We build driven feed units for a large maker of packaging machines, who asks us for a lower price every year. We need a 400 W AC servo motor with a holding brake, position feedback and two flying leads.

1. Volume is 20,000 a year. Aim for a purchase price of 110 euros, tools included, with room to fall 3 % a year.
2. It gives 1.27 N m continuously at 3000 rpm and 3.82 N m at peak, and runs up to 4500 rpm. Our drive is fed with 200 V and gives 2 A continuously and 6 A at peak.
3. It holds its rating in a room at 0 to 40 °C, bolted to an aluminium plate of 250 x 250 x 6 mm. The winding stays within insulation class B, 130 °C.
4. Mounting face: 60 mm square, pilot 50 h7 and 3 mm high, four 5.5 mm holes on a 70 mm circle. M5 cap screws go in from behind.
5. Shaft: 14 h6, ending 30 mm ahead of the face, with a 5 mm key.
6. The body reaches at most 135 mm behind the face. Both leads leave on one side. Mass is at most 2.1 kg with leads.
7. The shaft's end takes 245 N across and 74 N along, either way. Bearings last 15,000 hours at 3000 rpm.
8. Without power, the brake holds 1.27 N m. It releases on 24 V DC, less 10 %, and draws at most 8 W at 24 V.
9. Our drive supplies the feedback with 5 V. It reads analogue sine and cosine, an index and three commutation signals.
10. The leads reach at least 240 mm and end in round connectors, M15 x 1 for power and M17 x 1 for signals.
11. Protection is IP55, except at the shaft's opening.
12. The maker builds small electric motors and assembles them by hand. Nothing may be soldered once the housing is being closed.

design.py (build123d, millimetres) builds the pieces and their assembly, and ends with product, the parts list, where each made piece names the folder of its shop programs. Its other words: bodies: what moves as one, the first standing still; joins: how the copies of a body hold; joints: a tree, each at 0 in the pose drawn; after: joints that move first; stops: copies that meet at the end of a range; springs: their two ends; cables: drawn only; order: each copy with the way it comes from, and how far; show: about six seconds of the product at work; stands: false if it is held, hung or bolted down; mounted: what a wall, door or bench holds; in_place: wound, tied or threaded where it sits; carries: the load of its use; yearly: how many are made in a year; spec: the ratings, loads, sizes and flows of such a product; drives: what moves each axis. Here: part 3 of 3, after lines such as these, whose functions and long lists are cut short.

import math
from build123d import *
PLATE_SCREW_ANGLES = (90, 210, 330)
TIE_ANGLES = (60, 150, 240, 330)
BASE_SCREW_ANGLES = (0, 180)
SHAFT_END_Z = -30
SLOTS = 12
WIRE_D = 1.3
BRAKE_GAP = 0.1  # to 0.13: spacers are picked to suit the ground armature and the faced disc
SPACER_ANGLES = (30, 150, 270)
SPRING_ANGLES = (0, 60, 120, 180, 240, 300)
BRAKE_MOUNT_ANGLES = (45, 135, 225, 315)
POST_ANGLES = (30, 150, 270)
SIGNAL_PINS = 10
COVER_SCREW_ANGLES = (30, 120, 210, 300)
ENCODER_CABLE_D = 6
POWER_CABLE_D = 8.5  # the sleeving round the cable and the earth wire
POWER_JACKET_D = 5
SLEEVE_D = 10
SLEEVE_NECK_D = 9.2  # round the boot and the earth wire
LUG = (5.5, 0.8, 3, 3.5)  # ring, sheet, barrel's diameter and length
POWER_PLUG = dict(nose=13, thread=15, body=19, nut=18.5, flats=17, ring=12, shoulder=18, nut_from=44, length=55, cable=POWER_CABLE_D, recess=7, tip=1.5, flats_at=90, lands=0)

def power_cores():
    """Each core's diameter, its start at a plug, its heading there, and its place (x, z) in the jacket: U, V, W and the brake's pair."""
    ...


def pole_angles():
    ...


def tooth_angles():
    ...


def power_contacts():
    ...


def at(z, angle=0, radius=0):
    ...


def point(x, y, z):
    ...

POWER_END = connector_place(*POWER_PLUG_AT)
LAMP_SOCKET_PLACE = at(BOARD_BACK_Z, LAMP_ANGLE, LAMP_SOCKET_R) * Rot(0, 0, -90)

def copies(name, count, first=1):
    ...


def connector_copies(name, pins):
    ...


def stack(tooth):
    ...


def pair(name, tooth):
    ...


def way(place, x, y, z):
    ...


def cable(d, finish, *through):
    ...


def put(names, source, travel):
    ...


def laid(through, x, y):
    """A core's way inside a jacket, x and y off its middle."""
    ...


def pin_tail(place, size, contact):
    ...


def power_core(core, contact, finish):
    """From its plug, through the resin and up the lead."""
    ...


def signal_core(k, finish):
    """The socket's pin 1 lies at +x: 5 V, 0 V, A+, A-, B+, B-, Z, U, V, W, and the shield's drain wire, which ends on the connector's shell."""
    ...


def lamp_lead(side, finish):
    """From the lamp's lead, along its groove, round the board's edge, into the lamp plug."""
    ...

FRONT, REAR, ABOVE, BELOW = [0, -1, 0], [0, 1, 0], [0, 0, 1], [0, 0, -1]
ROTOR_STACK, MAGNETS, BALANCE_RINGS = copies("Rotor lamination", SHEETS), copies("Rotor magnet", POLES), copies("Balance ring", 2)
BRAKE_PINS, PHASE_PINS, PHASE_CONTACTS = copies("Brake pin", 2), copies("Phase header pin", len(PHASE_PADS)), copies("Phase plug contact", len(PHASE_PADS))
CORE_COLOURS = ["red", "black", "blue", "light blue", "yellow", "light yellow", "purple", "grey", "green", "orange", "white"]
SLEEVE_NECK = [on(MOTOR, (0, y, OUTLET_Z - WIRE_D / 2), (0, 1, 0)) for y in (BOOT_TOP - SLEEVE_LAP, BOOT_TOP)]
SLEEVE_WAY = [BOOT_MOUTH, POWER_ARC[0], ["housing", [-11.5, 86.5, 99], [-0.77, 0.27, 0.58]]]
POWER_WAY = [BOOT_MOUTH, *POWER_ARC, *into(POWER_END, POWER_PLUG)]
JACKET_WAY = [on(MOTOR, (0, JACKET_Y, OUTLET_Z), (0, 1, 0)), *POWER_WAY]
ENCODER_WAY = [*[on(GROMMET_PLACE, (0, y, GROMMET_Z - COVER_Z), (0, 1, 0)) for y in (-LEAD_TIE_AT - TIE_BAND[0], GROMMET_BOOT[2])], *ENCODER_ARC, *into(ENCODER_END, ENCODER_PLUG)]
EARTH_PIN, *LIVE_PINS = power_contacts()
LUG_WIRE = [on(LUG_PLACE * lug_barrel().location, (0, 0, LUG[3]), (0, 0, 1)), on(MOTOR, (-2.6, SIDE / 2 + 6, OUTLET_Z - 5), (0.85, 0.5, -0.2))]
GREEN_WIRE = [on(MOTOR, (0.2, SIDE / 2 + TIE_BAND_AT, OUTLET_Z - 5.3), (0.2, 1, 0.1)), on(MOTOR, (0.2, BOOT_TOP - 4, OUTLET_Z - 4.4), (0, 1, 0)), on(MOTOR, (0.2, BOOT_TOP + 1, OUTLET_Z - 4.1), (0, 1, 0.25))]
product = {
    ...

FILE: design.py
    # Supply, all from the separate drive, which has the fuses and the overload trip, and whose stop circuit cuts the motor and the brake's 24 V together:
    #   200 V three-phase, pulsed, 2 A rated, 6 A peak: power connector, red, white and blue 0.3 mm2, phase plug and header, connection board, twelve coils in star
    #   24 V DC, 0.29 A, from the brake relay: power connector, two black wires, brake plug, two pins, brake coil
    #   earth: power connector and its shell, green wire, lug and screw on the frame
    #   5 V DC, 50 mA: encoder connector, signal plug, encoder board, lamp plug, lamp; A+ A- B+ B- Z U V W go back to the drive's encoder input
    "cables": [
        cable(POWER_JACKET_D, "#2b2b2f plastic", *JACKET_WAY),
        cable(POWER_CABLE_D, "#2b2b2f plastic", *POWER_WAY),
        *[cable(d, "#4a4a4d rubber", *through) for d, through in ((SLEEVE_NECK_D, SLEEVE_NECK), (SLEEVE_D, SLEEVE_WAY))],
        cable(ENCODER_CABLE_D, "#2b2b2f plastic", *ENCODER_WAY),
        *[power_core(core, contact, f"{colour} plastic") for core, contact, colour in zip(power_cores(), LIVE_PINS, ("red", "white", "blue", "black", "black"))],
        cable(WIRE_D, "#6fbf4a plastic", *LUG_WIRE, *GREEN_WIRE, *laid(POWER_WAY[1:], 0, -(POWER_JACKET_D + WIRE_D) / 2), pin_tail(POWER_END, POWER_PLUG, EARTH_PIN)),
        cable(LUG[2], "#2b2b2f plastic", *LUG_WIRE),
        *[signal_core(k, f"{colour} plastic") for k, colour in enumerate(CORE_COLOURS)],
        lamp_lead(1, "red plastic"),
        lamp_lead(-1, "black plastic"),
    ],
    "order": [
        *[{"group": f"segment {tooth + 1}", "steps": [
            *[put(name, REAR, 5) for name in stack(tooth)],
            *[put(name, source, 10) for name, source in zip(pair("Insulator", tooth), (FRONT, REAR))],
            *[put(name, way(at(0, angle), 0, side, 0), 10) for name, side in zip(pair("Slot liner", tooth), (1, -1))],
            put(pair("Terminal pin", tooth), REAR, 10),
            {"put": [f"Stator coil-{tooth + 1}"], "in_place": "wound"},
        ]} for tooth, angle in enumerate(tooth_angles())],
        {"group": "stator", "steps": [
            *[put(f"@segment {tooth + 1}", REAR, 55) for tooth in range(SLOTS)],
            put("Connection board-1", REAR, 15),
            put(["Phase header-1", *PHASE_PINS], REAR, 15),
            {"put": ["Stator potting-1"], "in_place": "poured"},
        ]},
        {"group": "rotor core", "steps": [put(name, REAR, 5) for name in ROTOR_STACK]},
        {"group": "rotor", "steps": [
            {"put": ["Shaft-1"]},
            *[put(name, REAR, 100) for name in (BALANCE_RINGS[0], "@rotor core")],
            *[put(name, way(at(0, angle), 1, 0, 0), 15) for name, angle in zip(MAGNETS, pole_angles())],
            put(BALANCE_RINGS[1], REAR, 55),
            {"put": ["Magnet wrap-1"], "in_place": "wound"},
            put(["Front bearing inner ring-1", "Front bearing outer ring-1"], FRONT, 45),
            put("Brake hub-1", REAR, 50),
        ]},
        {"group": "brake coil", "steps": [{"put": ["Brake bobbin-1"]}, put(BRAKE_PINS, ABOVE, 10), {"put": ["Brake coil-1"], "in_place": "wound"}]},
        {"group": "power lead", "steps": [{"put": ["Power outlet-1"]}, put(["Phase plug-1", *PHASE_CONTACTS], FRONT, 10), put("Brake plug-1", BELOW, 10), {"put": ["Lead potting-1"], "in_place": "poured"}]},
        {"group": "brake", "steps": [
            {"put": ["Brake magnet body-1"]},
            put("@brake coil", FRONT, 20),
            {"put": ["Brake potting-1"], "in_place": "poured"},
            put(copies("Brake spring", len(SPRING_ANGLES)), FRONT, 20),
            put("Brake armature-1", FRONT, 15),
            put(copies("Brake spacer", len(SPACER_ANGLES)), FRONT, 15),
            put("Friction disc-1", FRONT, 15),
            put("Brake fixed plate-1", FRONT, 15),
            put(copies("Brake screw", len(SPACER_ANGLES)), FRONT, 20),
            put("@power lead", ABOVE, 15),
            put("Rear bracket-1", REAR, 15),
            put(copies("Brake mounting screw", len(BRAKE_MOUNT_ANGLES)), REAR, 20),
        ]},
        {"group": "code wheel", "steps": [{"put": ["Disc hub-1"]}, put("Code disc-1", REAR, 10), put("Set screw-1", ABOVE, 15)]},
        {"group": "sensor board", "steps": [{"put": ["Encoder board-1"]}, put("Photo receiver-1", FRONT, 10), put(["Signal socket-1", "Lamp socket-1"], REAR, 10)]},
        {"group": "encoder lead", "steps": [{"put": ["Encoder grommet-1"]}, {"put": ["Lead tie-1"], "in_place": "tied"}]},
        {"put": ["Frame-1"]},
        put("@stator", FRONT, 60),
        put("Front flange-1", FRONT, 15),
        put("@rotor", FRONT, 115),
        put("Bearing plate-1", FRONT, 35),
        put(copies("Plate screw", len(PLATE_SCREW_ANGLES)), FRONT, 15),
        # The brake goes in released, fed through its lead, over a guide sleeve that centres the slowly turned shaft; the outlet's slot clocks it, and the phase plug mates
        put("@brake", REAR, 50),
        put(copies("Tie screw", len(TIE_ANGLES)), REAR, 95),
        # The motor stands on the shaft's free output end, and a sleeve presses on the inner ring alone: no force passes a bearing's balls
        put(["Rear bearing inner ring-1", "Rear bearing outer ring-1"], REAR, 25),
        put("Wave washer-1", REAR, 15),
        put("Shim-1", REAR, 15),
        put("Bore circlip-1", REAR, 15),
        put("Encoder base-1", REAR, 15),
        put(copies("Base screw", len(BASE_SCREW_ANGLES)), REAR, 15),
        put("Encoder lamp-1", REAR, 15),
        put("@code wheel", REAR, 15),
        put("@sensor board", REAR, 15),
        put(copies("Board screw", len(POST_ANGLES)), REAR, 15),
        put("Lamp plug-1", way(LAMP_SOCKET_PLACE, 0, 1, 0), 15),
        put("Cover gasket-1", REAR, 25),
        put("Signal plug-1", ABOVE, 25),
        put("@encoder lead", ABOVE, 25),
        # With the rotor locked by current from U to V, the base is turned in its slots to the commutation edge, and its screws are tightened through the board's notches
        put("Encoder cover-1", REAR, 30),  # its slot slides over the grommet, so that the lead stays plugged in
        put(copies("Cover screw", len(COVER_SCREW_ANGLES)), REAR, 30),
        put("Earth lug-1", ABOVE, 15),
        put("Earth washer-1", ABOVE, 15),
        put("Earth screw-1", ABOVE, 15),
        {"put": ["Cable tie-1"], "in_place": "tied"},
        # Each connector is built up on its lead: nut and seal threaded on, pins crimped, shell screwed shut
        put(connector_copies("Power connector", len(power_contacts())), ABOVE, 40),
        put(connector_copies("Encoder connector", SIGNAL_PINS), ABOVE, 40),
        put("Key-1", ABOVE, 15),
    ],
    "show": [
        {"move": {"brake": BRAKE_GAP}, "seconds": 0.4},
        {"move": {"shaft": 90}, "seconds": 0.7},
        {"move": {"shaft": 180}, "seconds": 0.7},
        {"move": {"shaft": 1080}, "seconds": 2},
        {"move": {"shaft": 0}, "seconds": 2},
        {"move": {"brake": 0}, "seconds": 0.4},
    ],
    "stands": False,
    "mounted": ["Front flange-1"],
    "carries": [{"on": ["Shaft-1"], "newtons": 245}],
    "spec": {
        "grams": 1900,
        "volts": 200,
        "watts": 400,
        "ip": 55,  # but for the shaft's opening
        "mates": [["Front flange-1", "PCD 70"]],
        "loads": [*[{"on": "Shaft-1", "newtons": 74, "way": along, "at": point(0, 0, SHAFT_END_Z)} for along in (REAR, FRONT)], {"joint": "shaft", "newton_metres": 3.82}],
    },
}
